## Background
Machining shops that run their own lines want a six-axis industrial robot arm to load and unload machine tools from a floor rail. It comes with a gripping tool and its valves. The shops run three shifts and repair the arms themselves. About 3,000 are needed a year.

## Goals
- Carry 25 kg at the tool face, besides the gripping tool, with a reach of 1,831 mm from the vertical axis to the wrist centre.
- Reach these axis speeds, from the floor outwards: 210, 210, 265, 420, 420 and 720°/s.
- Turn at least 300° about the vertical, and roll the forearm at least 180° either way.
- Return to a taught point within ±0.05 mm.
- Enter a machine opening 250 mm square to 500 mm behind the tool face.
- Lift oily parts of 8 kg by their flat top at 5 m/s². Some are not magnetic.
- Let every motor be changed on the rail, without dismantling other units.

## Constraints
- Arm, tool and mounting parts together: at most 320 kg.
- The rail's carriage offers a weldable steel seat, 400 mm square.
- Existing tools must fit: they centre in a 57 mm bore, with eight M4 screws and one 4 mm pin on a 91 mm circle.
- The existing cabinet gives 230 V three-phase servo outputs of 14, 17, 10, 3.4, 2.7 and 2.7 A, in axis order, and 24 V for brakes and valves. Air comes by a 6 mm hose.
- Coolant and swarf: IP67 for forearm and wrist, IP54 elsewhere. Lines to the tool must not lie along the outside of the forearm.
- The first three axes need mechanical end stops that halt the loaded arm from full speed.

The designer's answer:

## What 25 kg at full stretch asks
I call the axes J1 to J6 from the floor up. The shoulder stands 75 mm ahead of J1, the lower arm is 840 mm long, and the wrist centre lies 890 mm ahead of J3 and 215 mm above it. Reach is 75 + 840 + √(890² + 215²) = 1,831 mm.

The tool face lies another 90 mm out, so with a straight wrist its lever about J3 is √(980² + 215²) = 1,003 mm. The payload alone then asks 25 × 9.81 × 1.003 = 246 N m of J3, and 25 × 9.81 × 1.843 = 452 N m of J2. With the arm's own weight and the tool I estimate just under 490 N m at J3 and about 1,400 N m at J2. These two figures govern the drives. A longer forearm with a shorter lower arm would give the same reach but overload J3.

## Where the elbow's motor goes
A parallel link would let J3's 8.5 kg motor sit on the turret. That saves J2 8.5 × 9.81 × 0.84 = 70 N m, about 5% of its load, but the rod would obstruct folding the forearm back to the lower arm. I put the motor in the elbow.

The lower arm stands on one side only. A fork would need a second bearing at each end and would enclose the motors that the shops must reach. The J4 line runs 215 mm above J3, so cables can enter the hollow forearm from behind, over J3's motor.

## Getting lines to the tool
Cables rise through a 58 mm bore on J1. A motor on that axis would block it, so J1's motor stands 132 mm aside and drives a hollow reducer through spur gears. The harness follows the lower arm outside in a conduit, where it can be changed, and enters the J4 axis from the rear. From there a 57 mm passage leads to the tool face, open only where the wrist bends.

The wrist motors' cables leave the passage in the front half of the forearm. Some 565 mm of free length must take J4's ±200°, which is about 350° a metre. Many robot cables bear only 180°, so a type rated for this must be found or the length increased.

## A wrist that fits the opening
A motor on J5's own axis is 132 mm long. The forearm reaches 68 mm to one side of the roll axis and the wrist head 60 mm to the other, so even without a reducer that makes 260 mm, too much for a 250 mm opening. Drive tubes from motors behind the elbow would have to fit round the passage and enlarge the J4 bearing and the drum round it.

I place both wrist motors in the forearm, one above the other beside the passage. Spur pairs and two-start hypoid sets carry their motion forward, and a bevel pair turns J6. The hypoids pass only about 0.68 of the torque and do not lock, so these motors need brakes, as those of J1 to J3 do.

## Torque and speed, axis by axis
The motors give about 0.7 N m an ampere. I take 0.85 through a cycloidal reducer.

| Axis | Ratio | Rated torque, N m | Motor at full speed, rpm |
|---|---|---|---|
| J1 | 36.75 × 101/31 = 120 | 980 | 4,190 |
| J2 | 140 | 1,420 | 4,900 |
| J3 | 105 | 490, the reducer's limit | 4,640 |
| J4 | 27.5 × 61/27 = 62 | 100 | 4,350 |
| J5 | 27.5 × 41/18 = 63 | 80 | 4,385 |
| J6 | 21 × 33/27 × 35/23 = 39 | 50 | 4,690 |

At the tool face the payload asks at most 25 × 9.81 × 0.09 = 22 N m of J4 and J5. The 5 kg tool, whose nose ends 444 mm from J5, adds less than 5 × 9.81 × 0.444 = 22 N m. At rest both together lie well inside their ratings.

The motors may turn at 5,000 rpm. J6's drive passes through J5's axis, so J5 at full speed adds up to 70 × 21 × 33/27 = 1,800 rpm to J6's motor. In that direction J6 is held to about 490°/s.

J1's reducer also carries the arm on its own bearings. They are rated for a tilt of 3,920 N m, against about 1,500 N m at rest. J2's full peak of 4,000 N m lies just above that rating, so the controller must keep J2 well below it.

## Iron below, aluminium above
Base, turret and lower arm are ductile iron, because stiffness matters there. At mid-length the lower arm is a box of about 173 × 69 mm with 7 mm walls. J2's peak of 4,000 N m would stress a square-edged box by 4,000,000 × 86.5 / 11,350,000 = 30 MPa. The rounded edges raise that somewhat, but strength does not decide the section.

Elbow, forearm and wrist are cast aluminium, since their weight loads both J2 and J3.

The base stands on a 350 × 350 × 20 mm plate, which leaves 25 mm of the carriage's seat all round for the weld. Four M16 screws on a 290 mm square hold it. With the arm over a corner, J2's peak pulls about 4,000 / 0.41 = 9.8 kN on one of them. Two dowels off centre let the base fit one way only. Its cable box overhangs the seat at the rear.

## Processes for 3,000 a year
The large castings are sand cast. The lower arm is hollow, so its core is held and emptied through windows in both hubs, which sealing caps then close. Forearm and wrist head repay permanent moulds, the forearm's with a sand core. The forearm's side cover is pressure die cast, and the shoulder and J4 motor covers are moulded in ABS.

Brackets and sheet covers are laser cut. J1's gears are 42CrMo4, hobbed after tempering, so no heat distorts the teeth. The small wrist gears are case hardened. Motors, reducers, hypoid sets, bearings and seals are bought.

## Keeping grease in and coolant out
Lip seals run at J1, J4, J5 and J6. Only J5's track is hardened and ground in the model; the C45 tracks of the others must be too. O-rings close the reducers' spigots and the flanges of motors J1 to J3. The passage crosses the motor room in a glued pipe, and gaskets close the side cover. Where the wrist motors' loose cores leave the pipe, their sleeve cannot seal between them and must be potted.

## The gripper
Jaws cannot hold a flat top, and magnets fail on some parts. I use a 160 mm suction cup. At 0.8 bar it pulls at most 80,000 × 0.0201 = 1,600 N, and I estimate 300 N of hold in shear on oil. The part asks 8 × (9.81 + 5) = 118 N. The valves sit on the elbow, the ejector close to the cup.

## Building and repairing it
The J1 reducer is screwed to the turret, and both go on the base. The lower arm follows with its two reducers, then the elbow with its J4 bearing, and the forearm. The wrist is shimmed on the bench and screwed on whole. The harness and covers follow. On site the arm is lowered onto its plate, and the tool comes last.

Motors J1 to J4 come off from outside. Screwed from the forearm's front face, the wrist motors would come off only after the wrist unit, so their screws go in from the motor room, behind the side cover. They stand 35 mm from the motor's axis and its flats 29.5 mm, so a 3 mm key has 35 − 29.5 = 5.5 mm from its middle to the motor. It must be about 150 mm long, as 118 mm of motor lie behind each head. The motor then slides back 44 mm at most, until its pinion is out of the end wall, and leaves sideways.

The brakes are in the motors, so the arm must be supported before J2's or J3's is undone, and the wrist before J5's. Before release the arm must get a bolted lock for each of these joints. Still to be worked out are the pose in which each lock goes on and the bosses that take it on both links, for about 1,400 N m at J2, 490 N m at J3 and the tool's weight at J5.

With a bent wrist the tool's weight also turns J4, and it turns J6 if it hangs off that axis. Their hypoids do not lock, so the forearm must be propped before J4's motor is undone, and the tool before J6's.

## Check against the brief
- **Payload and reach:** reach is met at 1,831 mm. That J2 and J3 hold the load is not shown: the estimates come within 2% of their ratings. The moments must be worked out from weighed parts, then tested. With full load at full reach their acceleration is limited to 250°/s².
- **Speeds:** the motors turn fast enough for each axis alone, but at 230 V they give less than rated torque there; to be tested under load. J6 falls to 490°/s against a fast J5; the buyer must say whether that is enough.
- **Turn and roll:** the joints allow 340° and ±200°, which is enough. Cables that bear the roll's twist are still to be found.
- **Repeatability:** to be tested. J5's hypoid is drawn with 0.08 mm of play, which moves the tool face 0.08 × 90 / 58 = 0.12 mm if the load changes sides; its shim must reduce that.
- **Three shifts:** not shown; the life of reducers, gears and bearings has to be worked out for the shops' cycle.
- **Opening:** the wrist and forearm take 201 × 166 mm. The tool's conduit bows out where it crosses the wrist, so this is to be tested with the harness fitted.
- **Gripper:** strength met by calculation, grip on oil to be tested. With this tool J5 must stay within ±110° unless J6 is at zero.
- **Motor changes:** met for J1 to J4. J5's and J6's motors come out with the wrist in place, by the clearances above; whether the key can be turned at the inner screws, 10 mm from the passage's pipe, is to be tried. Locks for J2, J3 and J5: missed.
- **Mass:** 274 kg by the weight budget, perhaps 285 kg as cast. Both are under 320 kg.
- **Seat and tool face:** met, with a 350 mm plate on 400 mm, and a 57 mm bore with eight M4 and a 4 mm pin on 91 mm.
- **Supplies:** currents, 24 V and hose match. The encoders' 5 V and serial link are not in the brief; the buyer must confirm them.
- **Lines inside the forearm:** met, in the 57 mm passage. **IP67 and IP54:** to be tested.
- **End stops:** missed. J1 can hold an estimated 1,490 J, more than its small buffer can absorb. J2's stop is no safeguard at full speed either, and J3's is unproven. Controller limits and brakes must act first, and the fence must enclose the whole turn. Before release all three joints need stops that halt the loaded arm from full speed, tested at full speed and load, and J1 must keep at least 300° of turn. That leaves J1 20° at each end, or 57 mm at the stop's radius of 162 mm, over which 1,490 J would press with 26 kN on average. Whether base and turret bear that, and how much energy J2 and J3 hold, has to be worked out.

The conduit is the other weak spot. At the ends of travel it flexes to radii of about 57 mm at J2 and 43 mm at J3, where 99 mm would be proper. It is a wearing part, and before release its clamps and loops must be altered until it keeps to 99 mm.

The model does not yet include the changes required before release: it has no joint locks, the end stops of J1 to J3 are still the inadequate ones, and the conduit still bends too tightly. Nor does it show the C45 seal tracks hardened or the cable sleeve potted.

design.py (build123d, millimetres) builds the pieces and their assembly, and ends with product, the parts list, where each made piece names the folder of its shop programs. Its other words: bodies: what moves as one, the first standing still; joins: how the copies of a body hold; joints: a tree, each at 0 in the pose drawn; couples: gears, screws, belts and cables; order: each copy with the way it comes from, and how far; show: about six seconds of the product at work; stands: false if it is held, hung or bolted down; mounted: what a wall, door or bench holds; yearly: how many are made in a year; spec: the ratings, loads, sizes and flows of such a product; drives: what moves each axis; tools: tool points with their payload; unit: two parts of one bought reducer or screw; harnesses: wires and cables with their ends, holds and runs, cut to length; tolerances: datums, sizes and fits that matter, by piece. Part 1 of 6:

FILE: design.py
"""Six-axis hollow-wrist handling robot, 25 kg at 1831 mm, with its valve terminal and a suction tool."""
import math
from collections import namedtuple
from functools import cache

from build123d import *

Bolts = namedtuple("Bolts", "size length grip spots")  # grip: from the joint face to under the head
Turned = namedtuple("Turned", "start outside inside cones", defaults=[()])  # steps of (diameter, up to z); cones: the z of each edge that enters a lip seal
Spur = namedtuple("Spur", "module teeth start end")
Bevel = namedtuple("Bevel", "teeth mate face")
Hypoid = namedtuple("Hypoid", "starts teeth lead depth shaft")  # a negative lead is left-handed; the thread is on the shaft's last step
Servo = namedtuple("Servo", "side flange spigot pilot shoulder neck shaft reach stator brake cap bolts end_screw")
Reducer = namedtuple("Reducer", "carrier length case case_from case_to flange flange_to")
Ring = namedtuple("Ring", "bore outside width")
WAYS = {"+X": (1, 0, 0), "-X": (-1, 0, 0), "+Y": (0, 1, 0), "-Y": (0, -1, 0), "+Z": (0, 0, 1), "-Z": (0, 0, -1)}


def seat(way, x=0, y=0, z=0, turn=0):
    """A face that looks that way."""
    across = Vector(0, 1, 0) if "X" in way else Vector(1, 0, 0)
    return Plane((x, y, z), across.rotate(Axis((0, 0, 0), WAYS[way]), turn), WAYS[way])


def back(plane, depth=0):
    """The far side of a wall of that depth."""
    return Plane(plane.origin - plane.z_dir * depth, plane.x_dir, -plane.z_dir)


def polar(radius, angle):
    return radius * math.cos(math.radians(angle)), radius * math.sin(math.radians(angle))


def circle(diameter, count, start=0):
    return tuple(polar(diameter / 2, start + 360 * k / count) for k in range(count))


def corners(width, height, x=0, y=0):
    return tuple((x + i * width / 2, y + j * height / 2) for i, j in ((1, 1), (-1, 1), (-1, -1), (1, -1)))


def pair(pitch, x=0, y=0):
    return (x - pitch / 2, y), (x + pitch / 2, y)


# ---- Axes. Each link is drawn in its own frame: x forward, y to the robot's left, z up.
SHOULDER_X, SHOULDER_Z, ARM_LENGTH, ELBOW_RISE, FOREARM_LENGTH, WRIST_LENGTH = 75, 425, 840, 215, 890, 90
PASSAGE = 57
BASE_HEADING = -90  # the base faces along its rail
POSE = {"J1": 85, "J2": 20, "J3": 57, "J4": 0, "J5": -77, "J6": 0}
LIMITS = {"J1": (-170, 170), "J2": (-100, 160), "J3": (-180, 80), "J4": (-200, 200), "J5": (-140, 140), "J6": (-270, 270)}

# ---- Standard sizes
PITCH = {3: 0.5, 4: 0.7, 5: 0.8, 6: 1, 8: 1.25, 10: 1.5, 12: 1.75, 16: 2}
TAP_DRILL = {3: 2.5, 4: 3.3, 5: 4.2, 6: 5, 8: 6.8, 10: 8.5, 12: 10.2, 16: 14}
CLEARANCE = {3: 3.4, 4: 4.5, 5: 5.5, 6: 6.6, 8: 9, 10: 11, 12: 13.5, 16: 18}
COUNTERBORE = {3: 6.5, 4: 8, 5: 10, 6: 11, 8: 14.5, 10: 19, 12: 20, 16: 32}  # M10 and M16 take a washer
CAP_HEAD = {3: (5.5, 2.5), 4: (7, 3), 5: (8.5, 4), 6: (10, 5), 8: (13, 6), 10: (16, 8), 12: (18, 10), 16: (24, 14)}  # ISO 4762: head, key
KEY = {14: (5, 2.3), 15: (5, 2.3), 20: (6, 2.8), 24: (8, 3.3)}  # DIN 6885 by shaft: width, depth in the hub
LEAD_IN, DRILL_POINT, JIG_POINT, BACKLASH = 0.5, 140, 118, 0.06
DRAFT = 1.5  # on the faces of a sand casting that its pattern forms
SHUT_OFF = 3  # the edges of a moulding's openings lean this much, so that cavity and core shut without rubbing
EDGE_BREAK = 0.4  # on the cut edges of large pieces that a hand meets; small pieces are tumbled
DOWEL_POSITION = 0.02  # of the dowel holes that set gear centres; each pair is reamed in the set-up of its bores
DOWEL_FLOAT = 1  # the second dowel of a pair stands in a slot this much longer than wide, which points at the first
PILOT_PLAY, MILLED_PLAY, PRESS = 0.03, 0.1, 0.04
BEARING_FIT, SEAL_FIT, PLUG_FIT = 0.01, 0.2, 1  # interference: a k5 shaft or K7 seat, a seal's rubber jacket, a ribbed plug
NIP = 0.15  # a clamped bearing ring stands this much proud of its seat
CORD, GROOVE_DEPTH, GROOVE_WIDTH, RING_STRETCH = 2, 1.55, 2.8, 0.025  # O-rings
RING_LEAD_IN, RING_LEAD_ANGLE = 1.5, 30  # at the mouth of a bore that an O-ring enters
RING_FLARE = RING_LEAD_IN * math.tan(math.radians(RING_LEAD_ANGLE))
GASKET = 0.5
SHIM = 0.5  # each is picked at assembly, from 0.3 to 0.9 in steps of 0.02
LIP_CONE = {70: (4, 4), 95: (4.5, 3.9), 130: (5.5, 5.5)}  # DIN 3760, by the largest track: how far under the diameter a seal's lead-in starts, and its length; it ends ahead of the lip
SHEET, PLATE, BRACKET_HEEL, BRACKET_CORNER = 3, 4, 12, 8  # bends have an inner radius of one thickness
CLINCH_HOLE, CLINCH_BODY, CLINCH_SHANK = {4: 5.4, 6: 8.7}, {4: (7.9, 2), 6: (11, 4)}, 0.9  # self-clinching nuts
PLUG, DRAIN_PLUG, EYEBOLT_SHANK, PORT = (Bolts(size, length, 0, ((0, 0),)) for size, length in ((8, 8), (12, 12), (12, 20.5), (10, 8)))
PORT_DEPTH, BLANKED_HOLE = 12, 22
COUNTERSINK = 9  # ISO 10642 M4
ZERO_MARK = (3, 1.5)  # two of these dimples, one on each link, line up at the zero of each axis

# ---- Motors, bearings and seals
MAIN_MOTOR_BOLTS = Bolts(8, 30, 14, circle(145, 4, 45))  # two diameters deep in aluminium
J1_MOTOR_BOLTS = MAIN_MOTOR_BOLTS._replace(length=25)
J4_MOTOR_BOLTS = Bolts(5, 12, 5, circle(90, 4, 45))
WRIST_MOTOR_BOLTS = Bolts(4, 20, 10, circle(70, 4, 45))  # from the motor room, so that the wrist stays on when a motor is changed
J5_MOUNT, J5_MOUNT_CORNER, J5_MOUNT_BORE = 29, 5, [(50, 4), (34, 32)]  # the J5 motor stands back by the extra length of its stub pinion
J5_MOTOR_BOLTS = WRIST_MOTOR_BOLTS._replace(length=50, grip=WRIST_MOTOR_BOLTS.grip + J5_MOUNT)
MAIN_MOTOR = Servo(130, 14, 110, 6, 30, 7, 24, 40, 150, 45, 40, MAIN_MOTOR_BOLTS, 10)
ELBOW_MOTOR = MAIN_MOTOR._replace(stator=120)
J4_MOTOR = Servo(80, 5, 70, 3, 17, 5, 14, 30, 56, 22, 21, J4_MOTOR_BOLTS, 5)
WRIST_MOTOR = Servo(60, 10, 50, 3, 17, 5, 14, 30, 80, 28, 24, WRIST_MOTOR_BOLTS, 5)
SOCKET_HEIGHT, POWER_SOCKET_BACK = 10, 20
CENTRE_BEARING, J4_BEARING, J5_BEARING, J6_BEARING = Ring(80, 100, 10), Ring(80, 165, 22), Ring(90, 115, 13), Ring(80, 96, 8)
J4_PINION_BEARING, PINION_BEARING, BEVEL_BEARING, NEEDLE_BEARING = Ring(15, 42, 13), Ring(15, 35, 11), Ring(20, 37, 9), Ring(20, 26, 12)
PINION_SPACER, BEVEL_SPACER = Ring(15.1, 21, 4), Ring(20.1, 24, 9)  # between the inner rings: they take the end screw's force, and are picked for the preload
PAIR_SHIM, BEVEL_SHIM = Ring(28, 34.9, SHIM), Ring(20.1, 25, SHIM)  # they set the nip of a measured pair of bearings, and the bevels' backlash
J4_RING_SHIM, WRIST_RING_SHIM = Ring(80.5, 110, SHIM), Ring(66.5, 90, SHIM)  # they set the hypoids' backlash
TUBE_SEAL, INPUT_SEAL, J4_SEAL = Ring(65, 85, 8), Ring(40, 55, 8), Ring(110, 130, 8)
J5_SEAL, FLANGE_SEAL, SLEEVE_SEAL = Ring(95, 107, 4), Ring(90, 98, 4), Ring(63, 69, 4)
LARGE_WASHER, MIDDLE_WASHER, SMALL_WASHER, ROTOR_WASHER = Ring(10.5, 28, 4), Ring(8.4, 23, 4), Ring(6.4, 22, 3), Ring(5.3, 20, 3)
ANCHOR_WASHER, CARRIER_WASHER, TOOTHED_WASHER = Ring(17, 30, 3), Ring(10.5, 18, 1.6), Ring(6.4, 11, 0.7)
LARGE_FACE_RING, SMALL_FACE_RING = 89, 53  # bores of the O-rings under the reducers' carriers, inside their screws
LARGE_BUFFER, SMALL_BUFFER = Ring(13.5, 50, 28), Ring(11, 36, 25)
LARGE_SOCKET, SMALL_SOCKET = (30, 15), (25, 20)  # each buffer's steel core stands in a socket, which takes the blow off its screw

# ---- Cable clamps
CLAMP_WALL, CLAMP_WIDTH = 4, 20
TRUNK, CONDUIT, BRANCH = 30, 32, 19  # bores
INSERTS = {"Trunk": Ring(23.5, TRUNK, CLAMP_WIDTH), "Conduit": Ring(28, CONDUIT, CLAMP_WIDTH), "Branch": Ring(13, BRANCH, CLAMP_WIDTH)}  # split rubber, squeezed onto each bundle
LARGE_CLAMP_BOLTS, SMALL_CLAMP_BOLTS = Bolts(6, 12, CLAMP_WALL, pair(52)), Bolts(6, 12, CLAMP_WALL, pair(40))

# ---- Base
FOOT, FOOT_HEIGHT, FOOT_CORNER = 343, 17, 26
TOWER = [(0, 0), (162, 0), (146, 146), (0, 146)]
TOWER_ROOM = [(0, 0), (140, 0), (131, 126), (0, 126)]
BOX_WIDTH, BOX_END, BOX_ROOM_WIDTH = 252, 255, 212
BOX = [(40, 0), (BOX_END, 0), (BOX_END, 185), (218, 185), (150, 143), (40, 138)]
BOX_ROOM = [(60, 14), (240, 14), (240, 30), (BOX_END, 30), (BOX_END, 168), (222, 168), (153, 128), (60, 122)]
BASE_SEAT, BASE_PAD, BASE_BORE = seat("+Z", z=150), 190, [(160, 4), (70, 30)]
DECK_UNDER, DECK_PAD = seat("-Z", z=120), 156
BASE_UNDER, BASE_RECESS = seat("-Z"), [(306, 9)]
BOTTOM_SEAT, BOTTOM_COVER, BOTTOM_BOLTS = BASE_UNDER.offset(-9), 304, Bolts(5, 12, SHEET, circle(293, 6))
ANCHOR_BOLTS, MOUNTING_PLATE = Bolts(16, 35, 15, corners(290, 290)), (350, 20)
LOCATING_HOLE, LOCATING_RECESS, LOCATING_SPOTS = 8, (14, 4), corners(316, 208, 0, 4)  # off centre, so that the base fits its plate one way only
BASE_DOWEL, BASE_DOWEL_SPOTS = (LOCATING_HOLE, 35), LOCATING_SPOTS[::2]
ROUND_LOCATING_SPOTS = tuple(spot for spot in LOCATING_SPOTS if spot != BASE_DOWEL_SPOTS[1])
DRAIN_SEAT, DRAIN_DEPTH, DRAIN_RIB = seat("-X", -136, 0, 135), 101.5, 22  # the grease of J1 leaves under its reducer
BASE_MARK = seat("+Y", 0, 191, 206)
J1_STOP_RADIUS, J1_STOP = 162, (18, 46, 214)  # width, length, top
J1_STOP_ROOT = [(40, 36, 135), (16, 32, 198)]
BASE_CLAMP_SEAT, CLAMP_TONGUE = seat("+Z", 25, 102, 30), (72, 64, 6)  # far enough in for a service loop behind the connector plate
PANEL_SEAT, PANEL, PANEL_OPENING = seat("+Y", 0, BOX_END, 99), (238, 164, 6), (BOX_ROOM_WIDTH, 138, 3)
PANEL_BOLTS = Bolts(5, 12, SHEET + GASKET, corners(226, 124) + ((0, 76), (0, -76)))
INLET_AT, INLET_CUTOUT, INLET_FLANGE, INLET_BODY = (36, 36), (112, 35), (140, 43, 4), (120, 43, 28)  # size 24B bulkhead housing
INLET_INSERT, INLET_BOLTS = 6, Bolts(4, 10, 4, corners(130, 32))
HOOD_HEIGHT, HOOD_GLANDS, GLAND_LENGTH = 76, pair(50), 24
BATTERY_AT, BATTERY_BOX, BATTERY_FLANGE = (-72, 18), (60, 60, 56), (66, 88, 3)
BATTERY_BOLTS, BATTERY_BOX_BOLTS = Bolts(4, 12, 6, ((0, 38), (0, -38))), Bolts(4, 10, BATTERY_FLANGE[2], corners(48, 76)[::2])
CELL, CELL_SPOTS = (26.2, 50), corners(28, 28)  # IEC LR14
AIR_INLET_AT, AIR_THREAD, AIR_HOLE, AIR_STEM, AIR_NUT = (-72, -48), (14, 1), 14.5, 18, Ring(14, 21, 7)
SPARE_SOCKET_AT = (-38, -50)  # a blanked hole for the user's socket
EARTH_AT, EARTH_STUD, EARTH_LUG, EARTH_NUT = (80, 1), (6, 12), 0.8, Ring(6, 10, 5.2)
BOND_SEAT, BOND_SCREW = seat("+Y", 90, 175, 38), Bolts(6, 12, TOOTHED_WASHER.width + EARTH_LUG, ((0, 0),))  # the casting's own earth
BOARD_AT, BOARD, BOARD_STAND = (36, -36), (110, 50, 1.6), 8
BOARD_BOLTS = Bolts(3, 6, 1.6, corners(100, 40))
BOARD_SOCKETS = {"J1": (0, -11), "J2": (-25, 13), "J3": (25, 13), "J4": (-38, -9)}  # controller, encoders 1 to 3, encoders 4 to 6, battery
ENCODER_NETS = {k: ["+5V", "GND", f"DATA{k}+", f"DATA{k}-", "VBAT", "GND", "SCREEN"] for k in range(1, 7)}
BOARD_NETS = {"J1": ["+5V", *(nets[2] for nets in ENCODER_NETS.values()), "SCREEN", "GND", *(nets[3] for nets in ENCODER_NETS.values()), "SCREEN"],
              "J2": ENCODER_NETS[1] + ENCODER_NETS[2] + ENCODER_NETS[3] + ["SCREEN"], "J3": ENCODER_NETS[4] + ENCODER_NETS[5] + ENCODER_NETS[6] + ["SCREEN"], "J4": ["BAT+", "GND"]}
CABLE_TUBE = Turned(-6, [(96, 0), (70 - PILOT_PLAY, 12), (66, 154), (TUBE_SEAL.bore, 178)], [(58, 178)], [178])
TUBE_BOLTS, TUBE_GROOVE = Bolts(5, 16, 6, circle(84, 4, 45)), 6
EDGE_BUSH = Turned(-8, [(CABLE_TUBE.inside[0][0] + PLUG_FIT, 0), (65, 3)], [(53, 3)])

# ---- J1
J1_CASE = Turned(7, [(260, 79), (216 - MILLED_PLAY, 86)], [(177, 20), (190, 48), (177, 86)])
J1_CARRIER = Turned(0, [(160 - MILLED_PLAY, 7), (176, 80)], [(73, 51.9), (96.1, 80)])
J1_INPUT = Turned(52, [(96, 84), (116, 102), (84, 106)], [(70, 106)])
J1_REDUCER_SEAT = BASE_SEAT.offset(-BASE_BORE[0][1])
J1_CARRIER_BOLTS = Bolts(12, 45, 26, circle(130, 12, 15))
J1_MOTOR_ANGLE = 145
J1_CASE_BOLTS = Bolts(8, 45, 30, circle(238, 12, -J1_MOTOR_ANGLE)[1:])
CENTRE_TEETH, J1_PINION_TEETH = Spur(2, 101, 0, 16), Spur(2, 31, -43, -22)  # cut after heat treatment, at 30 HRC: the flanks bear 750 MPa, and see 520 at the peak
CENTRE_GEAR = Turned(0, [(206, CENTRE_TEETH.end), (86, 23), (CENTRE_BEARING.bore + BEARING_FIT, 33)], [(84, 5), (70, 33)])
CENTRE_GEAR_BOLTS = Bolts(5, 20, 10.5, circle(102, 6))
J1_PINION = Turned(-43, [(66, -22), (40, -7)], [(24, -7)])
J1_CENTRES = CENTRE_TEETH.module * (CENTRE_TEETH.teeth + J1_PINION_TEETH.teeth) / 2

# ---- Turret and J2
TURRET_UNDER, TURRET_PAD = seat("-Z", z=225), 264
CENTRE_BEARING_ROOM = 0.5  # above its outer ring, as the reducer sets the centre gear's height
TURRET_BORE = [(216, 8), (212, 45), (CENTRE_BEARING.outside - BEARING_FIT, 56 + CENTRE_BEARING_ROOM), (93, 58), (85, 66), (72, 70)]
TURRET_DISC = [(0, 229), (181.5, 229), (180.5, 258), (140, 280), (0, 280)]
TURRET_PARTING = 241
TURRET_BOWL = [(0, 236), (178.5, 236), (236, 420), (236, 560), (0, 560)]
TURRET_TOP, TURRET_BOSS = seat("+Z", z=295), 108
J1_MOTOR_SEAT, J1_MOTOR_PAD = seat("+Z", *polar(J1_CENTRES, J1_MOTOR_ANGLE), 290, J1_MOTOR_ANGLE), 136
J1_MOTOR_BORE = [(110, 7), (72, 58)]
UPRIGHT_RADIUS, UPRIGHT_OUT, UPRIGHT_IN, UPRIGHT_HEEL = 122, -120, -55, -80
SHROUD_WALL, SHROUD_REAR, SHROUD_EDGE = 12, 70, [(-50, 560), (72, 325), (72, 230)]
TURRET_FLAT, STOP_FACE = -136, -160
J2_STOP = [(-108, 366), (-48, 366), (-8, 288), (98, 288), (98, 229), (-56, 229), (-52, 292), (-108, 345)]
J2_RECESS, J2_RECESS_FLOOR, J2_RELIEF = 210, -76, (84, 6)
J2_WALL, J2_WALL_PAD, J2_WALL_BORE = seat("-Y", SHOULDER_X, -82, SHOULDER_Z), 166, [(150, 4)]
J2_REDUCER_SEAT, J2_REDUCER = J2_WALL.offset(-4), Reducer(150, 104, 202, 8, 92, 238, 74)
J2_CARRIER_BOLTS, J2_CASE_BOLTS = Bolts(12, 40, 17, circle(124, 16, 11.25)), Bolts(10, 35, 18, circle(220, 16, 11.25))
J2_PAD, J2_PAD_BORE = seat("+Y", SHOULDER_X, -48, SHOULDER_Z), [(80, 14), (46, 30)]
ADAPTER = Turned(-10, [(80 - PILOT_PLAY, 0), (176, 20)], [(44, 3), (55, 13), (110, 20)])
ADAPTER_BOLTS, ADAPTER_GROOVE = Bolts(6, 25, 13, circle(156, 4)), -5
PORT_ANGLE, PORT_HEIGHT, GREASE_WAY, GREASE_WAY_AT = 202.5, 7, 5, 33  # the grease of J2 enters through the adapter, crosses the reducer and leaves by the arm
ADAPTER_PLUG_SEAT = Plane(Rot(0, 0, PORT_ANGLE) * seat("+X", ADAPTER.outside[1][0] / 2, 0, PORT_HEIGHT).location)
ADAPTER_PLUG_DEPTH, GREASE_WAY_SEAT = ADAPTER.outside[1][0] / 2 - GREASE_WAY_AT + 1, seat("-Z", *polar(GREASE_WAY_AT, PORT_ANGLE), ADAPTER.start)
J2_MOTOR_SEAT, J2_INPUT_LENGTH = J2_PAD.offset(20), 154
TURRET_PLUG_SEATS = [seat("+Z", 40, 80, 277.5), seat("+Z", -62, -38, 277.5)]  # grease vent and inlet
FIXTURE_HOLE, DISC_FIXTURE_SPOTS, WALL_FIXTURE_SPOTS = 8, ((-135, -85), (-52, 154), (70, 140), (125, 105)), circle(194, 8, 22.5)
# The arm is lifted on three slings, with the shoulder cover off and folded to TRANSPORT_POSE, where its centre of mass lies between the eyes
TRANSPORT_POSE = {"J1": 0, "J2": -15, "J3": 80, "J4": 0, "J5": 0, "J6": 0}
EYEBOLT_SEATS = [seat("+Z", SHOULDER_X + 10, -90, 550), seat("+Z", -202, 86, 284, J1_MOTOR_ANGLE + 90), seat("+Z", -24, 162, 276)]
EYEBOLT_BOSS, EYEBOLT_PAD = 24, 36
BLANK_SEATS, BLANK_BOLTS = [seat("+Z", -165, 3, 272, 90), seat("-Y", 40, STOP_FACE, 276)], Bolts(6, 8, 0, pair(38) + ((0, 0),))  # screws that close the holes for fittings
STOP_NOTCH, STOP_NOTCH_SEAT = (58, 28, 3), seat("-Y", 12, STOP_FACE, TURRET_DISC[0][1])
TURRET_MARKS = [seat("-X", -TURRET_DISC[1][0], 0, 238), seat("+X", SHOULDER_X + UPRIGHT_RADIUS, -108, SHOULDER_Z)]
J1_BUFFER_SEAT, J1_BUFFER_BOLT = seat("-Z", J1_STOP_RADIUS, 0, 225), Bolts(10, 50, 34, ((0, 0),))
J1_SOCKET_FLOOR = J1_BUFFER_SEAT.offset(-SMALL_SOCKET[1])
BRACKET_SEAT, BRACKET_BOLTS = seat("+Z", -128, -48, 284, 110), Bolts(6, 12, SHEET, pair(44))
TURRET_BRACKET = (76, 26, 110)  # width, foot ahead of the screws, height
DECK_CLAMP_SEAT = seat("+Z", 5, 128, 284, 90)
PLUG_ROOM, PLUG_ROOM_SEAT = (76, 30, 14), seat("+Z", SHOULDER_X + 23, 102, 272)  # under the J2 motor's power plug, and open to the rim
COVER_FRONT, COVER_REAR, COVER_TOP, COVER_BOTTOM, COVER_SIDES, COVER_WALL = 200, -15, 584, 330, (-118, 246), 3
COVER_CORNER, COVER_EDGE, COVER_CHEEK, COVER_SEAM = 118, 84, -64, [(22, 330), (-70, 500), (-110, 500), (-110, 620)]
COVER_SEAT, COVER_SKIRT = seat("+X", COVER_FRONT - COVER_WALL), 130  # behind this the far side's lower edge rises
BUSH_FLANGE, BUSH_HOLE = 1, 8.3
COVER_BUSH = Turned(-COVER_WALL - BUSH_FLANGE, [(8, -BUSH_FLANGE), (14, 0)], [(6.2, 0)])  # the screws clamp these, and spare the plastic
COVER_BOLTS = Bolts(5, 12, COVER_WALL + BUSH_FLANGE, ((-2, 415), (24, 366)))
COVER_DRAFT, COVER_BRACKET = 1.5, (68, 102, 65)  # the stay of its far side; the J2 motor's socket passes over it on its way in
STAY_EAR_AT, STAY_EAR, STAY_EAR_RISE = -22, (24, 30), 5  # an ear lifts the rear screw clear of the cover's rising edge
COVER_SIDE_BOLTS = Bolts(6, 12, COVER_BOLTS.grip + 0.1, ((STAY_EAR_AT, -STAY_EAR_RISE), (-STAY_EAR_AT, 0)))
COVER_BRACKET_SEAT = Plane(Pos(COVER_SEAT.origin.X, COVER_SIDES[1] - COVER_WALL, 284) * Rot(0, 0, -COVER_DRAFT) * Pos(-131, -COVER_BRACKET[1] - PLATE))
COVER_LEG_SEAT = seat("+Y", 0, COVER_BRACKET[1] + PLATE, COVER_BRACKET[2] - 9)
COVER_SIDE_SEAT = Plane(COVER_BRACKET_SEAT.location * COVER_LEG_SEAT.location)

# ---- Lower arm
HUB_RADIUS, TOP_RADIUS, BACK_RADIUS, FRONT_RADIUS = 120, 83, 1330, 800
OUTER_FACE, INNER_FACE = [(-228, -140), (-246, 300), (-132, 940)], [(-138, -140), (-176, 260), (-50, 940)]  # (y, z) of each arc
ARM_WALL, ARM_OUTER_EDGE, ARM_INNER_EDGE = 7, 38, 12
ARM_J2, ARM_J2_BORE, ARM_J2_BLOCK = seat("+Y", 0, -152, 0), [(202, 20), (160, 34), (130, 46), (120, 51)], 44  # reducer pilot, grease room, sealing cap, core window
ARM_J3, ARM_J3_BORE, ARM_J3_BLOCK = seat("+Y", 0, -88, ARM_LENGTH), [(136, 14), (110, 24), (90, 32), (80, 36)], 31
ARM_HUBS, WINDOW_RIM = [(ARM_J2, ARM_J2_BORE), (ARM_J3, ARM_J3_BORE)], 9  # the core is held, vented and blasted out through the windows
BUFFER_SEAT, BUFFER_PAD, J2_BUFFER_BOLT = seat("+Y", 5, -166, 178), (-40, 160), Bolts(12, 45, 30, ((0, 0),))
J2_SOCKET_FLOOR = BUFFER_SEAT.offset(-LARGE_SOCKET[1])
J3_STOP, J3_STOP_DRAFT, J3_STOP_RADIUS, J3_STOP_ANGLE = (44, 24, 3), 4, 137, 33
J3_STOP_SEAT = Plane(Pos(0, 0, ARM_LENGTH) * Rot(0, J3_STOP_ANGLE, 0) * seat("+Y", 0, -50, -J3_STOP_RADIUS).location)
ARM_PADS, ARM_PAD_HOLES = [seat("+Y", -124, -163, 345, -3), seat("+Y", -122, -138, 555, 6)], Bolts(6, 6, 0, ((0, -25), (0, 25)))  # for the user's cable clips
ARM_RECESSES = [(seat("-Y", -40, -143, 868), 32), (seat("+Y", BUFFER_PAD[0], -180, BUFFER_PAD[1]), 22)]  # floor and diameter of the two blind holes
ARM_PLUG_SEATS, ARM_PLUG_DEPTH = [seat("-Y", 0, -238, 0), seat("-Y", 0, -156, ARM_LENGTH)], 14  # plugged tooling holes
ARM_DRAIN_SEATS, ARM_DRAIN_DEPTH, DRAIN_PAD = [seat("-X", -122, -181, 0), seat("-X", -90.5, -107, ARM_LENGTH)], 46, 19  # grease outlets
RIM_PAD, RIM_PAD_SEAT = (16, 26, 3), Plane(Rot(0, -28, 0) * seat("-X", -HUB_RADIUS - 3, -165, 0).location)
ARM_MARKS = [seat("+X", HUB_RADIUS - 1, -158, 0), Plane((-89.3, -95, ARM_LENGTH), (0, 1, 0), (-13, 0, 5))]
ARM_CLAMP_SEATS = [seat("-Y", -129, -258, 80, 16), seat("-Y", -118, -208, 722, -18)]
POST, POST_BOLTS, CLAMP_PLATE, CLAMP_OVERHANG = 24, Bolts(6, 12, SHEET, ((0, -32), (0, 32))), (70, 84), 10

# ---- Elbow, J3 and J4
CAGE_RIGHT, CAGE_LEFT = -58, 62
CAGE = [(-87, 87, 14), (-87, -87, 48), (62, -87, 90), (182, -14, 120), (246, 128, 0), (246, 190, 0), (108, 190, 0), (108, 87, 20)]  # x, z, radius
CAGE_POCKET, CAGE_FLOOR = 150, -12
WINDOW_WIDTH, WINDOW_Y, WINDOW_TOP, WINDOW_FRONT = 48, 14, 58, -18  # it runs from the rear face round to the underside
NECK_ROOM = [(86, -54, 12), (172, 0, 30), (222, 104, 8), (120, 104, 8), (120, 72, 8), (86, 72, 8)]
FAIRING = [(40, 150, 30, 55), (190, 172, 96, 104)]  # from the neck out to the drum: z, x, length, reach to the right
DRUM = [(0, 107), (97, 107), (113, 172), (104, 226), (88, 254), (0, 254)]
DRUM_ROOM, DRUM_FLAT = [(0, 123), (90, 123), (103, 172), (96, 208), (80, 222), (0, 222)], 96
J3_WALL, J3_WALL_BORE = seat("-Y", 0, CAGE_RIGHT, 0), [(142, 12), (104, 16)]
J3_REDUCER_SEAT, J3_REDUCER = J3_WALL.offset(-16), Reducer(104, 66, 136, 6, 58, 165, 46)
J3_CARRIER_BOLTS, J3_CASE_BOLTS = Bolts(10, 35, 15, circle(84, 12)), Bolts(6, 30, 16, circle(150, 16, 11.25))
J3_MOTOR_SEAT, J3_MOTOR_BORE, J3_INPUT_LENGTH = seat("+Y", 0, -8, 0), [(110, 7), (55, 17), (44, 34)], 98
J3_PLUG_SEATS = [Plane(Rot(0, angle, 0) * seat("-X", -86.5, -35, 0).location) for angle in (-15, 15)]  # inlet and vent: the grease of J3 enters between the carrier screws, crosses the reducer and leaves by the arm
J3_PLUG_DEPTH, J3_WAY_LENGTH = 30, 37
STOP_PAD, STOP_PAD_SPAN, OVERRUN = [(0, -23), (0, 12), (12, 12), (52, -23)], (-20, 14), 2  # the arm's lug lands flat on a pad this many degrees past each limit
ELBOW_REAR, ELBOW_REAR_PAD, ELBOW_REAR_BORE = seat("-X", 104, 0, ELBOW_RISE), 186, [(156, 19)]
ELBOW_COVER = Turned(-8, [(156 - MILLED_PLAY, 0), (184, 6)], [(72, -3), (85, 6)])
ELBOW_COVER_BOLTS, ELBOW_COVER_GROOVE = Bolts(5, 16, 6, circle(171, 6, 30)), -4
CLIP, CLIP_REACH, CLIP_SPACER = Ring(5.5, 9.5, 12), 11, Ring(5.3, 10, 18)  # the valve cable's clip stands on one of the cover's screws
CLIP_FOOT, CLIP_SPOT = 1.6, ELBOW_COVER_BOLTS.spots[2]
CLIP_BOLT = Bolts(5, 35, ELBOW_COVER_BOLTS.grip + CLIP_SPACER.width + CLIP_FOOT, (CLIP_SPOT,))
COVER_PLUG_SEAT = seat("+Z", 0, -60, ELBOW_COVER.outside[-1][1])  # grease outlet
ELBOW_FRONT, ELBOW_FRONT_PAD, ELBOW_FRONT_BORE = seat("+X", 257, 0, ELBOW_RISE), 174, [(J4_BEARING.outside + MILLED_PLAY, 15), (132, 35)]  # the bearing lies in the grease room
J4_BEARING_SEAT, J4_BEARING_BOLTS, J4_BEARING_GRIP = ELBOW_FRONT.offset(-ELBOW_FRONT_BORE[0][1]), Bolts(5, 40, 27.5, circle(148, 10)), 16
J4_SEAL_RING = Turned(-6.5, [(ELBOW_FRONT_PAD, 11)], [(J4_BEARING.outside + MILLED_PLAY, 0), (126, 2), (J4_SEAL.outside, 11)])
J4_TRACK = Turned(-8, [(80 - PILOT_PLAY, 0), (J4_SEAL.bore, 12)], [(65, 3), (80, 12)], [12])
SPINDLE = Turned(-50, [(80 - PILOT_PLAY, -44.5), (110, 0), (80 - PILOT_PLAY, 8)], [(65, 8)])
LINER = Turned(-148, [(TUBE_SEAL.bore, -54), (65 + PRESS, 0)], [(PASSAGE, 0)], [-148])
FOREARM_BOLTS = Bolts(5, 100, 87.5, circle(97, 10))
J4_RING, J4_OFFSET = Turned(0, [(152, 17)], [(80, 8.5), (112, 17)]), 40
J4_GEARS = Hypoid(2, 55, 11, 3.2, Turned(-48, [(15 + BEARING_FIT, 0), (22, 3), (19, 11), (26, 39)], []))  # 3 deep in mesh
HYPOID_FLANKS, HYPOID_PLAY = (10, 30), 0.04  # pressure angles toward the pinion's shaft and tip; play on each flank of the ring
J4_PAD, J4_PAD_BORE = seat("+Y", 170, 102, ELBOW_RISE - J4_OFFSET), [(52, 36)]
PINION_TEETH, STUB_TEETH = Spur(1, 27, -32, -19), Spur(1, 18, -61, -48)
SPUR_PAIRS = {axis: (pinion, Spur(1, teeth, 9, 19)) for axis, pinion, teeth in (("J4", PINION_TEETH, 61), ("J5", STUB_TEETH, 41), ("J6", PINION_TEETH, 33))}
SPUR_CENTRES = {axis: pinion.module * (pinion.teeth + wheel.teeth) / 2 for axis, (pinion, wheel) in SPUR_PAIRS.items()}
SPUR_WHEELS = {axis: Turned(0, [(24, 1.5), (26, wheel.start), (wheel.module * (wheel.teeth + 2), wheel.end)], [(15, wheel.end)]) for axis, (_, wheel) in SPUR_PAIRS.items()}
SPUR_PINION, STUB_PINION = Turned(-32, [(29, -19), (24, -5)], [(14, -5)]), Turned(-61, [(20, -37), (24, -5)], [])
STUB_SEAT, STUB_BORE, STUB_SCREW = seat("+Z", z=STUB_PINION.outside[-1][1]), (14, 28), Bolts(5, 40, 0, ((0, 0),))
STUB_NECK, STUB_RELIEF, STUB_RELIEF_SEAT = 15, 6, seat("+X", 12, 0, -32)  # the run-outs of the hob and of the keyway
ROTOR_SCREW, GEAR_SCREW = Bolts(5, 14, ROTOR_WASHER.width, ((0, 0),)), Bolts(6, 16, SMALL_WASHER.width, ((0, 0),))
WHEEL_KEY, WHEEL_KEY_SEAT = (14, 5, 5), seat("+X", 4.5, 0, 9, 90)  # DIN 6885 A
J4_CASE, J4_CASE_AT, J4_CASE_HEIGHT, J4_NOSE, J4_PLATE = (88, 140, 14), (0, 28), 38, 25, 8
J4_POCKET, J4_MOTOR_AT = (68, 124, 32, 33), (0, SPUR_CENTRES["J4"])  # width, length, corner, depth
J4_CASE_BOLTS = Bolts(5, 55, J4_CASE_HEIGHT + J4_PLATE, corners(60, 122, *J4_CASE_AT))
J4_DOWEL, J4_DOWEL_SPOTS = (4, 12), pair(74, 0, -20)  # they hold the spur pair's centres
J4_COVER, J4_COVER_WALL, J4_COVER_EDGE, J4_COVER_SLOT = (106, 152, 16), 3, 12, 34
COVER_WASHER = Ring(5.3, 10, 1)  # ISO 7089
J4_COVER_BOLTS = Bolts(5, 10, J4_COVER_WALL + COVER_WASHER.width, J4_MOTOR_BOLTS.spots[1::2])
SPACER = Ring(5, 8, 95)  # two of these take the place of motor screws and carry the cover
SHELF, SHELF_LIP, SHELF_LIP_AT = seat("+Z", z=90), (82, 56, 8), (-11, 67)
VALVE_AT, VALVE, VALVE_BOLTS = (-10, -20), (186, 50, 62), Bolts(5, 16, 9, pair(122, 1, -22))
REGULATOR_AT, VALVE_INPUT = (-22, -34), seat("+Y", -80, VALVE_AT[1] + VALVE[1] / 2 + SOCKET_HEIGHT, 50)  # M8, for the vacuum switch
SHELF_BRACKET_SEAT, SHELF_BRACKET = seat("+Z", -12, 41, 90, 180), (68, 24.5, 156)
ELBOW_FIXTURE_SPOTS = ((-72, 72), (76, 74), (230, 124))
ELBOW_CORE_SEAT = seat("-Y", 105, CAGE_RIGHT, 0)
ELBOW_SIDE_HOLES = Bolts(6, 12, 0, ((160, 15), (180, 34)))  # for the user's cable clip
ELBOW_MARKS = [seat("-X", CAGE[0][0], -46, 0), Plane((240, 0, ELBOW_RISE + 96), (0, 1, 0), (4, 0, 7))]
ELBOW_PLUG_SEAT = seat("+Z", 172, 0, ELBOW_RISE + 110)
NECK_CLAMP_SEAT = seat("+Y", 108, CAGE_LEFT + 6, 52, -50)
NECK_SLOPE = math.degrees(math.atan2(CAGE[3][1] - CAGE[2][1], CAGE[3][0] - CAGE[2][0]))
NECK_SEAT = Plane(Pos(CAGE[3][0], 2, CAGE[3][1]) * Rot(0, 180 - NECK_SLOPE, 0) * Pos(56, 0, 2))
NECK_COVER, NECK_OPENING, NECK_BOLTS = (68, 64), 34, Bolts(5, 10, SHEET, corners(52, 48))
HATCH_SLOPE = math.degrees(math.atan2(CAGE[4][1] - CAGE[3][1], CAGE[4][0] - CAGE[3][0]))
HATCH_SEAT = Plane(Pos(CAGE[3][0], 2, CAGE[3][1]) * Rot(0, 180 - HATCH_SLOPE, 0) * Pos(-76, 0, 3))
HATCH, HATCH_OPENING, HATCH_BOLTS = (84, 96), (60, 64), Bolts(5, 10, SHEET, corners(68, 80))

# ---- Forearm
PIPE, PIPE_AT, PIPE_HOLE = Ring(PASSAGE, 60, 422), 242.5, 60.2  # it carries the open passage through the closed motor room
OUTLET, OUTLET_SLANT, OUTLET_ROLL, OUTLET_AT = Ring(10.5, 20, 34), 30, -45, (25.5, 0, 270)  # the wrist motors' cables leave the pipe through this sleeve, far forward to spread the twist of J4
OUTLET_SEAT = Plane(Rot(0, 0, OUTLET_ROLL) * Pos(*OUTLET_AT) * Rot(0, OUTLET_SLANT, 0))
FOREARM_ROOT, ROOT_PAD, ROOT_SPIGOT, ROOT_BORE = seat("-X", 276), 114, 8, [(PIPE_HOLE, 29)]
FOREARM_REAR, FOREARM_END, FOREARM_HEIGHT, FOREARM_LEFT, FOREARM_RIGHT = 282, 665, 148, 68, -123
FOREARM_CORNER, FOREARM_WALL, END_WALL = 36, 5, 12
HAUNCH_WALL, HAUNCH_LENGTH, HAUNCH_TAPER, HAUNCH_WIDTH, HAUNCH_BLEND = 7, 30, 50, 22, 9  # the open side's rims thicken toward the end wall, where the wrist's moment enters them
SIDE_SEAT, SIDE_COVER_DEPTH, SIDE_COVER_EDGE, SIDE_COVER_WALL = seat("-Y", y=-78), 37, 26, 3
SIDE_BOLTS = Bolts(4, 16, 8, tuple((x, z) for z in (68, -68) for x in (302, 400, 515, 634)))
SIDE_GASKET_WIDTH, END_GASKET, FOAM, FOAM_SQUEEZE = 11, (39, 27, 8), 2, 0.6  # the end gasket's depth, corner and width
END_GASKET_SEAT, SIDE_COVER_END = seat("-X", FOREARM_END - END_WALL, SIDE_SEAT.origin.Y - GASKET), seat("+X", FOREARM_END - END_WALL - FOAM + FOAM_SQUEEZE)
FOREARM_MARK = seat("+Z", 292, 0, FOREARM_HEIGHT / 2)
FOREARM_FRONT = seat("+X", FOREARM_END)
WRIST_OFFSET = 28
PINION_SPOTS = [(-94, WRIST_OFFSET), (-98, -WRIST_OFFSET)]  # J5, J6: each is 2.4 deep in its own ring and 1.6 clear of the other
SPUR_LEAN = 6  # the motors lie this many degrees further out than their pinion shafts
MOTOR_SPOTS = [(y + polar(SPUR_CENTRES[axis], SPUR_LEAN)[0], z + math.copysign(polar(SPUR_CENTRES[axis], SPUR_LEAN)[1], z)) for axis, (y, z) in zip(("J5", "J6"), PINION_SPOTS)]
WRIST_MOTOR_SEATS = [seat("-X", FOREARM_END - END_WALL, *spot) for spot in MOTOR_SPOTS]
MOTOR_PAD, MOTOR_PAD_RISE = (-34, 120), 2  # its inner edge and height
EAR, EAR_SPOTS = 14, ((-93, 67), (-93, -67))
WRIST_BOLTS = Bolts(6, 25, 15, ((42, 42), (42, -42), (8, 56), (8, -56), (-24, 56), (-24, -56)) + EAR_SPOTS)
DOWEL, DOWEL_SPOTS = (6, 16), ((48, 14), (-8, -44))

# ---- Wrist housing and J5
WRIST_FLANGE = (-122, 60, 134, 30)  # right, left, height, corner
BEAM_OUT, BEAM_IN, BEAM_ROOT, BEAM_WAIST, BEAM_END, WRIST_RADIUS = WRIST_FLANGE[0], -59, 62, (750, 57), 83, 82
BEAM_ROOM, BEAM_ROOM_AT, BEAM_VENT = (36, 18), -92, 12  # a cored way between the pinion bores, and the neck of its rear print
WRIST_REAR, GEAR_POCKET, GEAR_POCKET_AT = seat("-X", FOREARM_END), (69, 104, 10, 29 + NIP), -82.5
PINION_SEATS = [seat("-X", FOREARM_END + GEAR_POCKET[3] - NIP, *spot) for spot in PINION_SPOTS]
PINION_BORE = [(35, 22 + SHIM), (27, 110), (26, 123), (22, 142)]  # two bearings on their shim, relief, needle bearing, pinion
KEEPER, KEEPER_HOLE, KEEPER_AT = (39, 46, 8), 30, (-2, 0)  # one for each pair of bearings
KEEPER_BOLTS = Bolts(4, 12, PLATE + NIP, corners(28, 36, *KEEPER_AT))
KEEPER_SEATS = [seat("-X", FOREARM_END + GEAR_POCKET[3], *spot, turn) for spot, turn in zip(PINION_SPOTS, (0, 180))]
WRIST_FACE, WRIST_BORE = seat("-Y", FOREARM_LENGTH, -124, 0), [(140, 51 + NIP), (J5_BEARING.outside, 64), (104, 69.5)]
J5_SEAL_FACE, J5_SEAL_BOSS, J5_SEAL_BORE = seat("+Y", FOREARM_LENGTH, -54.5, 0), 132, [(J5_SEAL.outside, 4)]  # faced, 1.5 clear of the head's milled side
WRIST_PLUG_SEATS = [seat(side, FOREARM_LENGTH, -89, WAYS[side][2] * (WRIST_RADIUS - 2)) for side in ("+Z", "-Z")]  # grease inlet and outlet
WRIST_MARK = seat("+Y", FOREARM_LENGTH, J5_SEAL_FACE.origin.Y, 60)
WRIST_COVER, GASKET_BORE = Turned(0, [(164, 8)], [(140, 3)]), 138
WRIST_COVER_EDGE, WRIST_COVER_BOLTS = 2, Bolts(4, 12, 4, circle(150, 8, 22.5))
J5_CLAMP, J5_CLAMP_BOLTS = Ring(WRIST_BORE[2][0], 138, PLATE), Bolts(4, 12, PLATE + NIP, circle(125, 12))
J5_HUB = Turned(-5, [(68 - MILLED_PLAY, NIP), (J5_BEARING.bore, J5_BEARING.width), (100, 18), (66 - PILOT_PLAY, 22)], [(37, 4), (33, 13), (37, 22)])
WRIST_RING = Turned(0, [(136, 8)], [(66, 3.5), (97, 8)])
J5_GEARS = Hypoid(2, 55, -8.2, 2.6, Turned(-40, [(15 + BEARING_FIT, 0), (19.95, 102), (19.8, 134)], []))  # its needle track is 20 h5, drawn with running play
J6_GEARS = J5_GEARS._replace(teeth=42, lead=-11.6)
J5_BOLTS, J6_RING_BOLTS = Bolts(5, 35, 22, circle(78, 8, 22.5)), Bolts(5, 10, 3.5, circle(78, 8, 22.5))
J5_BOLT_DRILL = 21  # deep enough for the two front holes to open cleanly into the head's bore

# ---- Wrist head and J6
HEAD, HEAD_REAR, HEAD_HUB, HEAD_HUB_IN = (106, 112, 34), 8, 95, -32.5
HEAD_SIDE, HEAD_SIDE_BORE = seat("-Y", y=-60), [(68, 24)]
HEAD_BOSS = 88
SEAL_SLEEVE = Turned(-7, [(J5_SEAL.bore, 0)], [(HEAD_BOSS - 2 * PRESS, 0)])  # the J5 seal's hard, ground track
J6_FACE = seat("+X", 70)
HEAD_FRONT, HEAD_BORE = J6_FACE.offset(-NIP), [(96, 8 - NIP), (90.5, 50), (SLEEVE_SEAL.outside, 56), (64, 62)]
RETAINER_BORE, RETAINER_BOLTS = [(FLANGE_SEAL.outside, FLANGE_SEAL.width), (91, 8)], Bolts(4, 12, 3.5, corners(60, 94) + corners(88, 66))
BEVEL_MODULE, BEVEL_BACKLASH, BEVEL_ADDENDUM, BEVEL_DEDENDUM = 2.5, 0.08, 0.8, 1.0  # stub teeth, each gear cut this much thin to allow for hardening
BEVEL_PINION_TEETH, BEVEL_WHEEL_TEETH = Bevel(23, 35, 7.5), Bevel(35, 23, 9)
BEVEL_PINION = Turned(49, [(24, 55 - SHIM), (20 + BEARING_FIT, 105)], [])
BEVEL_WHEEL = Turned(36, [(85, 62), (80, 70 - NIP)], [(SLEEVE_SEAL.bore, 70 - NIP)])
J6_KEY, J6_KEY_AT = (20, 6, 6), 93  # DIN 6885 A
J6_CARRIER = Turned(82, [(23.5, 84), (38, 110.5), (66 - PILOT_PLAY, 114), (90, 120)], [(20, 106), (26, 120)])
TOOL_FLANGE = Turned(9, [(SLEEVE_SEAL.bore - PILOT_PLAY, 70), (FLANGE_SEAL.bore, 79), (100, WRIST_LENGTH)], [(PASSAGE, WRIST_LENGTH)], [9, 70])
FLANGE_BOLTS = Bolts(4, 25, 15.5, circle(72, 8))
FLANGE_PIN, FLANGE_PIN_SPOT = (4, 12), (polar(45.5, 0),)
HEAD_MARKS, FLANGE_MARK = [seat("+Z", 0, -47, HEAD_HUB / 2), seat("+Z", 64, 0, HEAD[1] / 2)], seat("+Y", 0, TOOL_FLANGE.outside[-1][0] / 2, 85)

# ---- Tool
# With this tool the controller keeps J5 within 110 degrees either way unless J6 is at zero, so that the plate clears the wrist housing
TOOL_SEAT, TOOL_PLATE, TOOL_SPIGOT = seat("+X", WRIST_LENGTH), (104, 124, 24), (PASSAGE - MILLED_PLAY, 4)
CUP, CUP_STEM, SWIVEL_LENGTH = 160, Bolts(16, 12, 0, ((0, 0),)), 26
SENSOR_HOLE, SENSOR_SPOT = 12, (0, -19)  # the vacuum switch's cable passes the plate here
SENSOR_GROMMET = Turned(-10, [(SENSOR_HOLE + PLUG_FIT, 0), (16, 2)], [(3, 2)])
TOOL_BOLTS = Bolts(4, 25, 19, circle(91, 8, 22.5))
BAR, BAR_MIDDLE, BAR_SPAN = (292, 74, 8), 33, 64
BAR_BOLTS = Bolts(8, 16, BAR[2], pair(236, 0, -2))
BLOCK_PIN_SPOTS, BAR_PIN_DEPTH = [((x, 16), (x, -16)) for x in (-129, 136)], 8.5  # root, nose
BAR_PIN_SPOTS, BAR_HOLE_SPOTS = sum(BLOCK_PIN_SPOTS, ()), tuple(first for first, _ in BLOCK_PIN_SPOTS)
ROOT_BLOCK, ROOT_BOLTS = (44, 48), Bolts(6, 25, 15, pair(28, 0, 26))  # length, height
NOSE_BLOCK, NOSE_AT, FITTING_LENGTH = (80, 100), (404, 20), 14
NOSE_POCKET, NOSE_POCKET_AT = (43, 63, 10, 71), 35  # width, height, corner, depth: it lightens the tool's far end
NOSE_WALL = (BAR_SPAN - NOSE_POCKET[0]) / 2

EJECTOR, EJECTOR_AT, EJECTOR_BOLTS = (70, 40, 44), (15, -32), Bolts(4, 16, BAR[2], pair(50, 15, -22))
SWITCH_SOCKET = seat("-X", EJECTOR_AT[0] - EJECTOR[0] / 2 - SOCKET_HEIGHT, -44, -14)  # M8


# ---- Features
def revolved(plane, points, mode=Mode.ADD, blend=0):
    """Revolves an outline of (radius, height) about the plane's normal."""
    with BuildSketch(Plane(plane.origin, plane.x_dir, -plane.y_dir)) as half:
        turning = sum(a[0] * b[1] - a[1] * b[0] for a, b in zip(points, points[1:] + points[:1]))
        Polygon(*(points if turning > 0 else points[::-1]), align=None)
        if blend:
            fillet([v for v in half.vertices() if v.X > 0 and v.Y > 0], blend)
    revolve(half.sketch, Axis(plane.origin, plane.z_dir), mode=mode)


def rod(plane, diameter, start, end, mode=Mode.ADD, spots=((0, 0),)):
    with BuildSketch(plane.offset(start)) as discs:
        with Locations(*spots):
            Circle(diameter / 2)
    extrude(discs.sketch, end - start, mode=mode)


def block(plane, width, height, corner, start, end, mode=Mode.ADD, spots=((0, 0),), taper=0):
    with BuildSketch(plane.offset(start)) as plan:
        with Locations(*spots):
            RectangleRounded(width, height, corner) if corner else Rectangle(width, height)
    extrude(plan.sketch, end - start, mode=mode, taper=taper)


def boss(plane, width, height, corner, depth, spots=((0, 0),)):
    """A cast pad under that face, which widens by its draft."""
    block(plane, width, height, corner, 0, -depth, spots=spots, taper=-DRAFT)


def round_boss(plane, diameter, depth):
    revolved(plane, [(0, 0), (diameter / 2, 0), (diameter / 2 + depth * math.tan(math.radians(DRAFT)), -depth), (0, -depth)])


def prism(plane, across_flats, sides, start, end, mode=Mode.ADD, taper=0):
    with BuildSketch(plane.offset(start)) as plan:
        RegularPolygon(across_flats / 2, sides, major_radius=False, rotation=180 / sides)
    extrude(plan.sketch, end - start, mode=mode, taper=taper)


def slab(plane, points, start, end, mode=Mode.ADD, taper=0):
    """Extrudes an outline of (u, v) or (u, v, corner radius)."""
    with BuildSketch(plane.offset(start)) as plan:
        Polygon(*[p[:2] for p in points], align=None)
        for point in points:
            if point[2:] and point[2]:
                fillet(plan.vertices().sort_by_distance((*point[:2], 0))[0], point[2])
    extrude(plan.sketch, end - start, dir=plane.z_dir, mode=mode, taper=taper)


def stepped(start, steps, sign, cones=()):
    """The (radius, z) line of a turned outside (sign 1) or inside (-1), with a lead-in on each open edge."""
    radii, ends = [d / 2 for d, _ in steps], [start] + [z for _, z in steps]
    line = []
    for k, r in enumerate(radii):
        for beside, z, inward in ((k - 1, ends[k], 1), (k + 1, ends[k + 1], -1)):
            under, length = next(cone for track, cone in LIP_CONE.items() if 2 * r <= track) if z in cones else (2 * LEAD_IN, LEAD_IN)
            is_open = not 0 <= beside < len(radii) or sign * (r - radii[beside]) > LEAD_IN
            line += [(r - sign * under / 2, z), (r, z + inward * length)][::inward] if is_open else [(r, z)]
    return line


def turned(shape):
    inside = stepped(shape.start, shape.inside, -1) or [(0, shape.start), (0, shape.outside[-1][1])]
    revolved(Plane.XY, stepped(shape.start, shape.outside, 1, shape.cones) + inside[::-1])


def bore_lead_ins(steps):
    """(diameter, depth) of each mouth of a stepped bore that has room for a lead-in."""
    return [(steps[0][0], 0)] + [(d, depth) for (wider, depth), (d, _) in zip(steps, steps[1:]) if wider - d >= 10]


def bored(plane, steps, ring=False):
    """A stepped bore of (diameter, depth); its mouth flares if an O-ring enters it."""
    line, top = [(0, 0)], 0
    for d, depth in steps:
        flare, length = (RING_FLARE, RING_LEAD_IN) if ring and not top else (LEAD_IN, LEAD_IN)
        line += [(d / 2 + flare, -top), (d / 2, -top - length)] if (d, top) in bore_lead_ins(steps) else [(d / 2, -top)]
        line.append((d / 2, -depth))
        top = depth
    revolved(plane, line + [(0, -top)], Mode.SUBTRACT)


def point_length(diameter, angle=DRILL_POINT):
    return diameter / 2 / math.tan(math.radians(angle / 2))


def sunk(plane, spots, line):
    with BuildPart(mode=Mode.PRIVATE) as hole:
        revolved(Plane.XY, line)
    with Locations(*[plane.location * Pos(*spot) for spot in spots]):
        add(hole.part, mode=Mode.SUBTRACT)


def drilled(plane, spots, diameter, depth, angle=DRILL_POINT):
    sunk(plane, spots, [(0, 0), (diameter / 2, 0), (diameter / 2, -depth), (0, -depth - point_length(diameter, angle))])


def reamed(plane, spots, diameter, depth):
    """Blind dowel holes."""
    drilled(plane, spots, diameter - 0.2, depth + 0.5)
    rod(plane, diameter, -depth, 0, Mode.SUBTRACT, spots)


def dowel_slot(plane, spots, diameter):
    """The seat, length and width of the slot for the second of two dowels."""
    first, second = (plane.from_local_coords(spot) for spot in spots)
    return Plane(second, first - second, plane.z_dir), diameter + DOWEL_FLOAT, diameter + PILOT_PLAY


def slotted(plane, spots, diameter, depth):
    face, length, width = dowel_slot(plane, spots, diameter)
    with BuildSketch(face) as slot:
        SlotOverall(length, width)
    extrude(slot.sketch, -depth, mode=Mode.SUBTRACT)


def rim(piece, plane):
    """The outline of the largest face that lies in the plane."""
    return piece.faces().filter_by(plane).filter_by(lambda f: abs(plane.to_local_coords(f.center()).Z) < 0.001).sort_by(SortBy.AREA)[-1].outer_wire()


def deburred(plane, spots, diameter):
    """Breaks the mouths of holes that stay open."""
    mouth = diameter / 2 + EDGE_BREAK
    sunk(plane, spots, [(0, 0), (mouth, 0), (mouth - 1, -1), (0, -1)])


def thread_depths(bolts):
    """How deep a blind hole is tapped and drilled."""
    thread = math.ceil(bolts.length - bolts.grip + 1.5 * PITCH[bolts.size])
    return thread, thread + 2 * PITCH[bolts.size]


def tapped(plane, bolts, through=0):
    if through:
        return rod(plane, bolts.size, -through, 0, Mode.SUBTRACT, bolts.spots)
    (thread, depth), r, core = thread_depths(bolts), bolts.size / 2, TAP_DRILL[bolts.size] / 2
    sunk(plane, bolts.spots, [(0, 0), (r, 0), (r, -thread), (core, -thread), (core, -depth), (0, -depth - point_length(2 * core))])


def cleared(plane, bolts, thickness=0):
    """Clearance holes from the joint face up, counterbored where the piece is thicker than the grip."""
    rod(plane, CLEARANCE[bolts.size], 0, bolts.grip, Mode.SUBTRACT, bolts.spots)
    if thickness:
        rod(plane, COUNTERBORE[bolts.size], bolts.grip, thickness, Mode.SUBTRACT, bolts.spots)


def clinched(plane, bolts, thickness=SHEET):
    """Holes for self-clinching nuts behind a sheet."""
    rod(plane, CLINCH_HOLE[bolts.size], -thickness, 0, Mode.SUBTRACT, bolts.spots)


def recess_depth(plug):
    """The recess over a plug is drilled until its point meets the thread's mouth."""
    return round(PORT_DEPTH + 0.1 - point_length(COUNTERBORE[PLUG.size] - plug.size, JIG_POINT), 1)


def plugged(plane, depth, plug=PLUG):
    """A recessed grease port."""
    drilled(plane.offset(PORT_DEPTH), plug.spots, COUNTERBORE[PLUG.size], recess_depth(plug), JIG_POINT)
    drilled(plane, plug.spots, TAP_DRILL[plug.size], depth, JIG_POINT)
    tapped(plane, plug)


def marked(*planes):
    for plane in planes:
        drilled(plane.offset(1), [(0, 0)], ZERO_MARK[0], ZERO_MARK[1] + 1, JIG_POINT)


def grooved(diameter, z):
    """An O-ring groove in a spigot."""
    revolved(Plane.XY, list(corners(2 * GROOVE_DEPTH, GROOVE_WIDTH, diameter / 2, z)), Mode.SUBTRACT)


def face_grooved(bore):
    """An O-ring groove in the face z = 0."""
    revolved(Plane.XY, list(corners(GROOVE_WIDTH, 2 * GROOVE_DEPTH, (bore + CORD) / 2)), Mode.SUBTRACT)
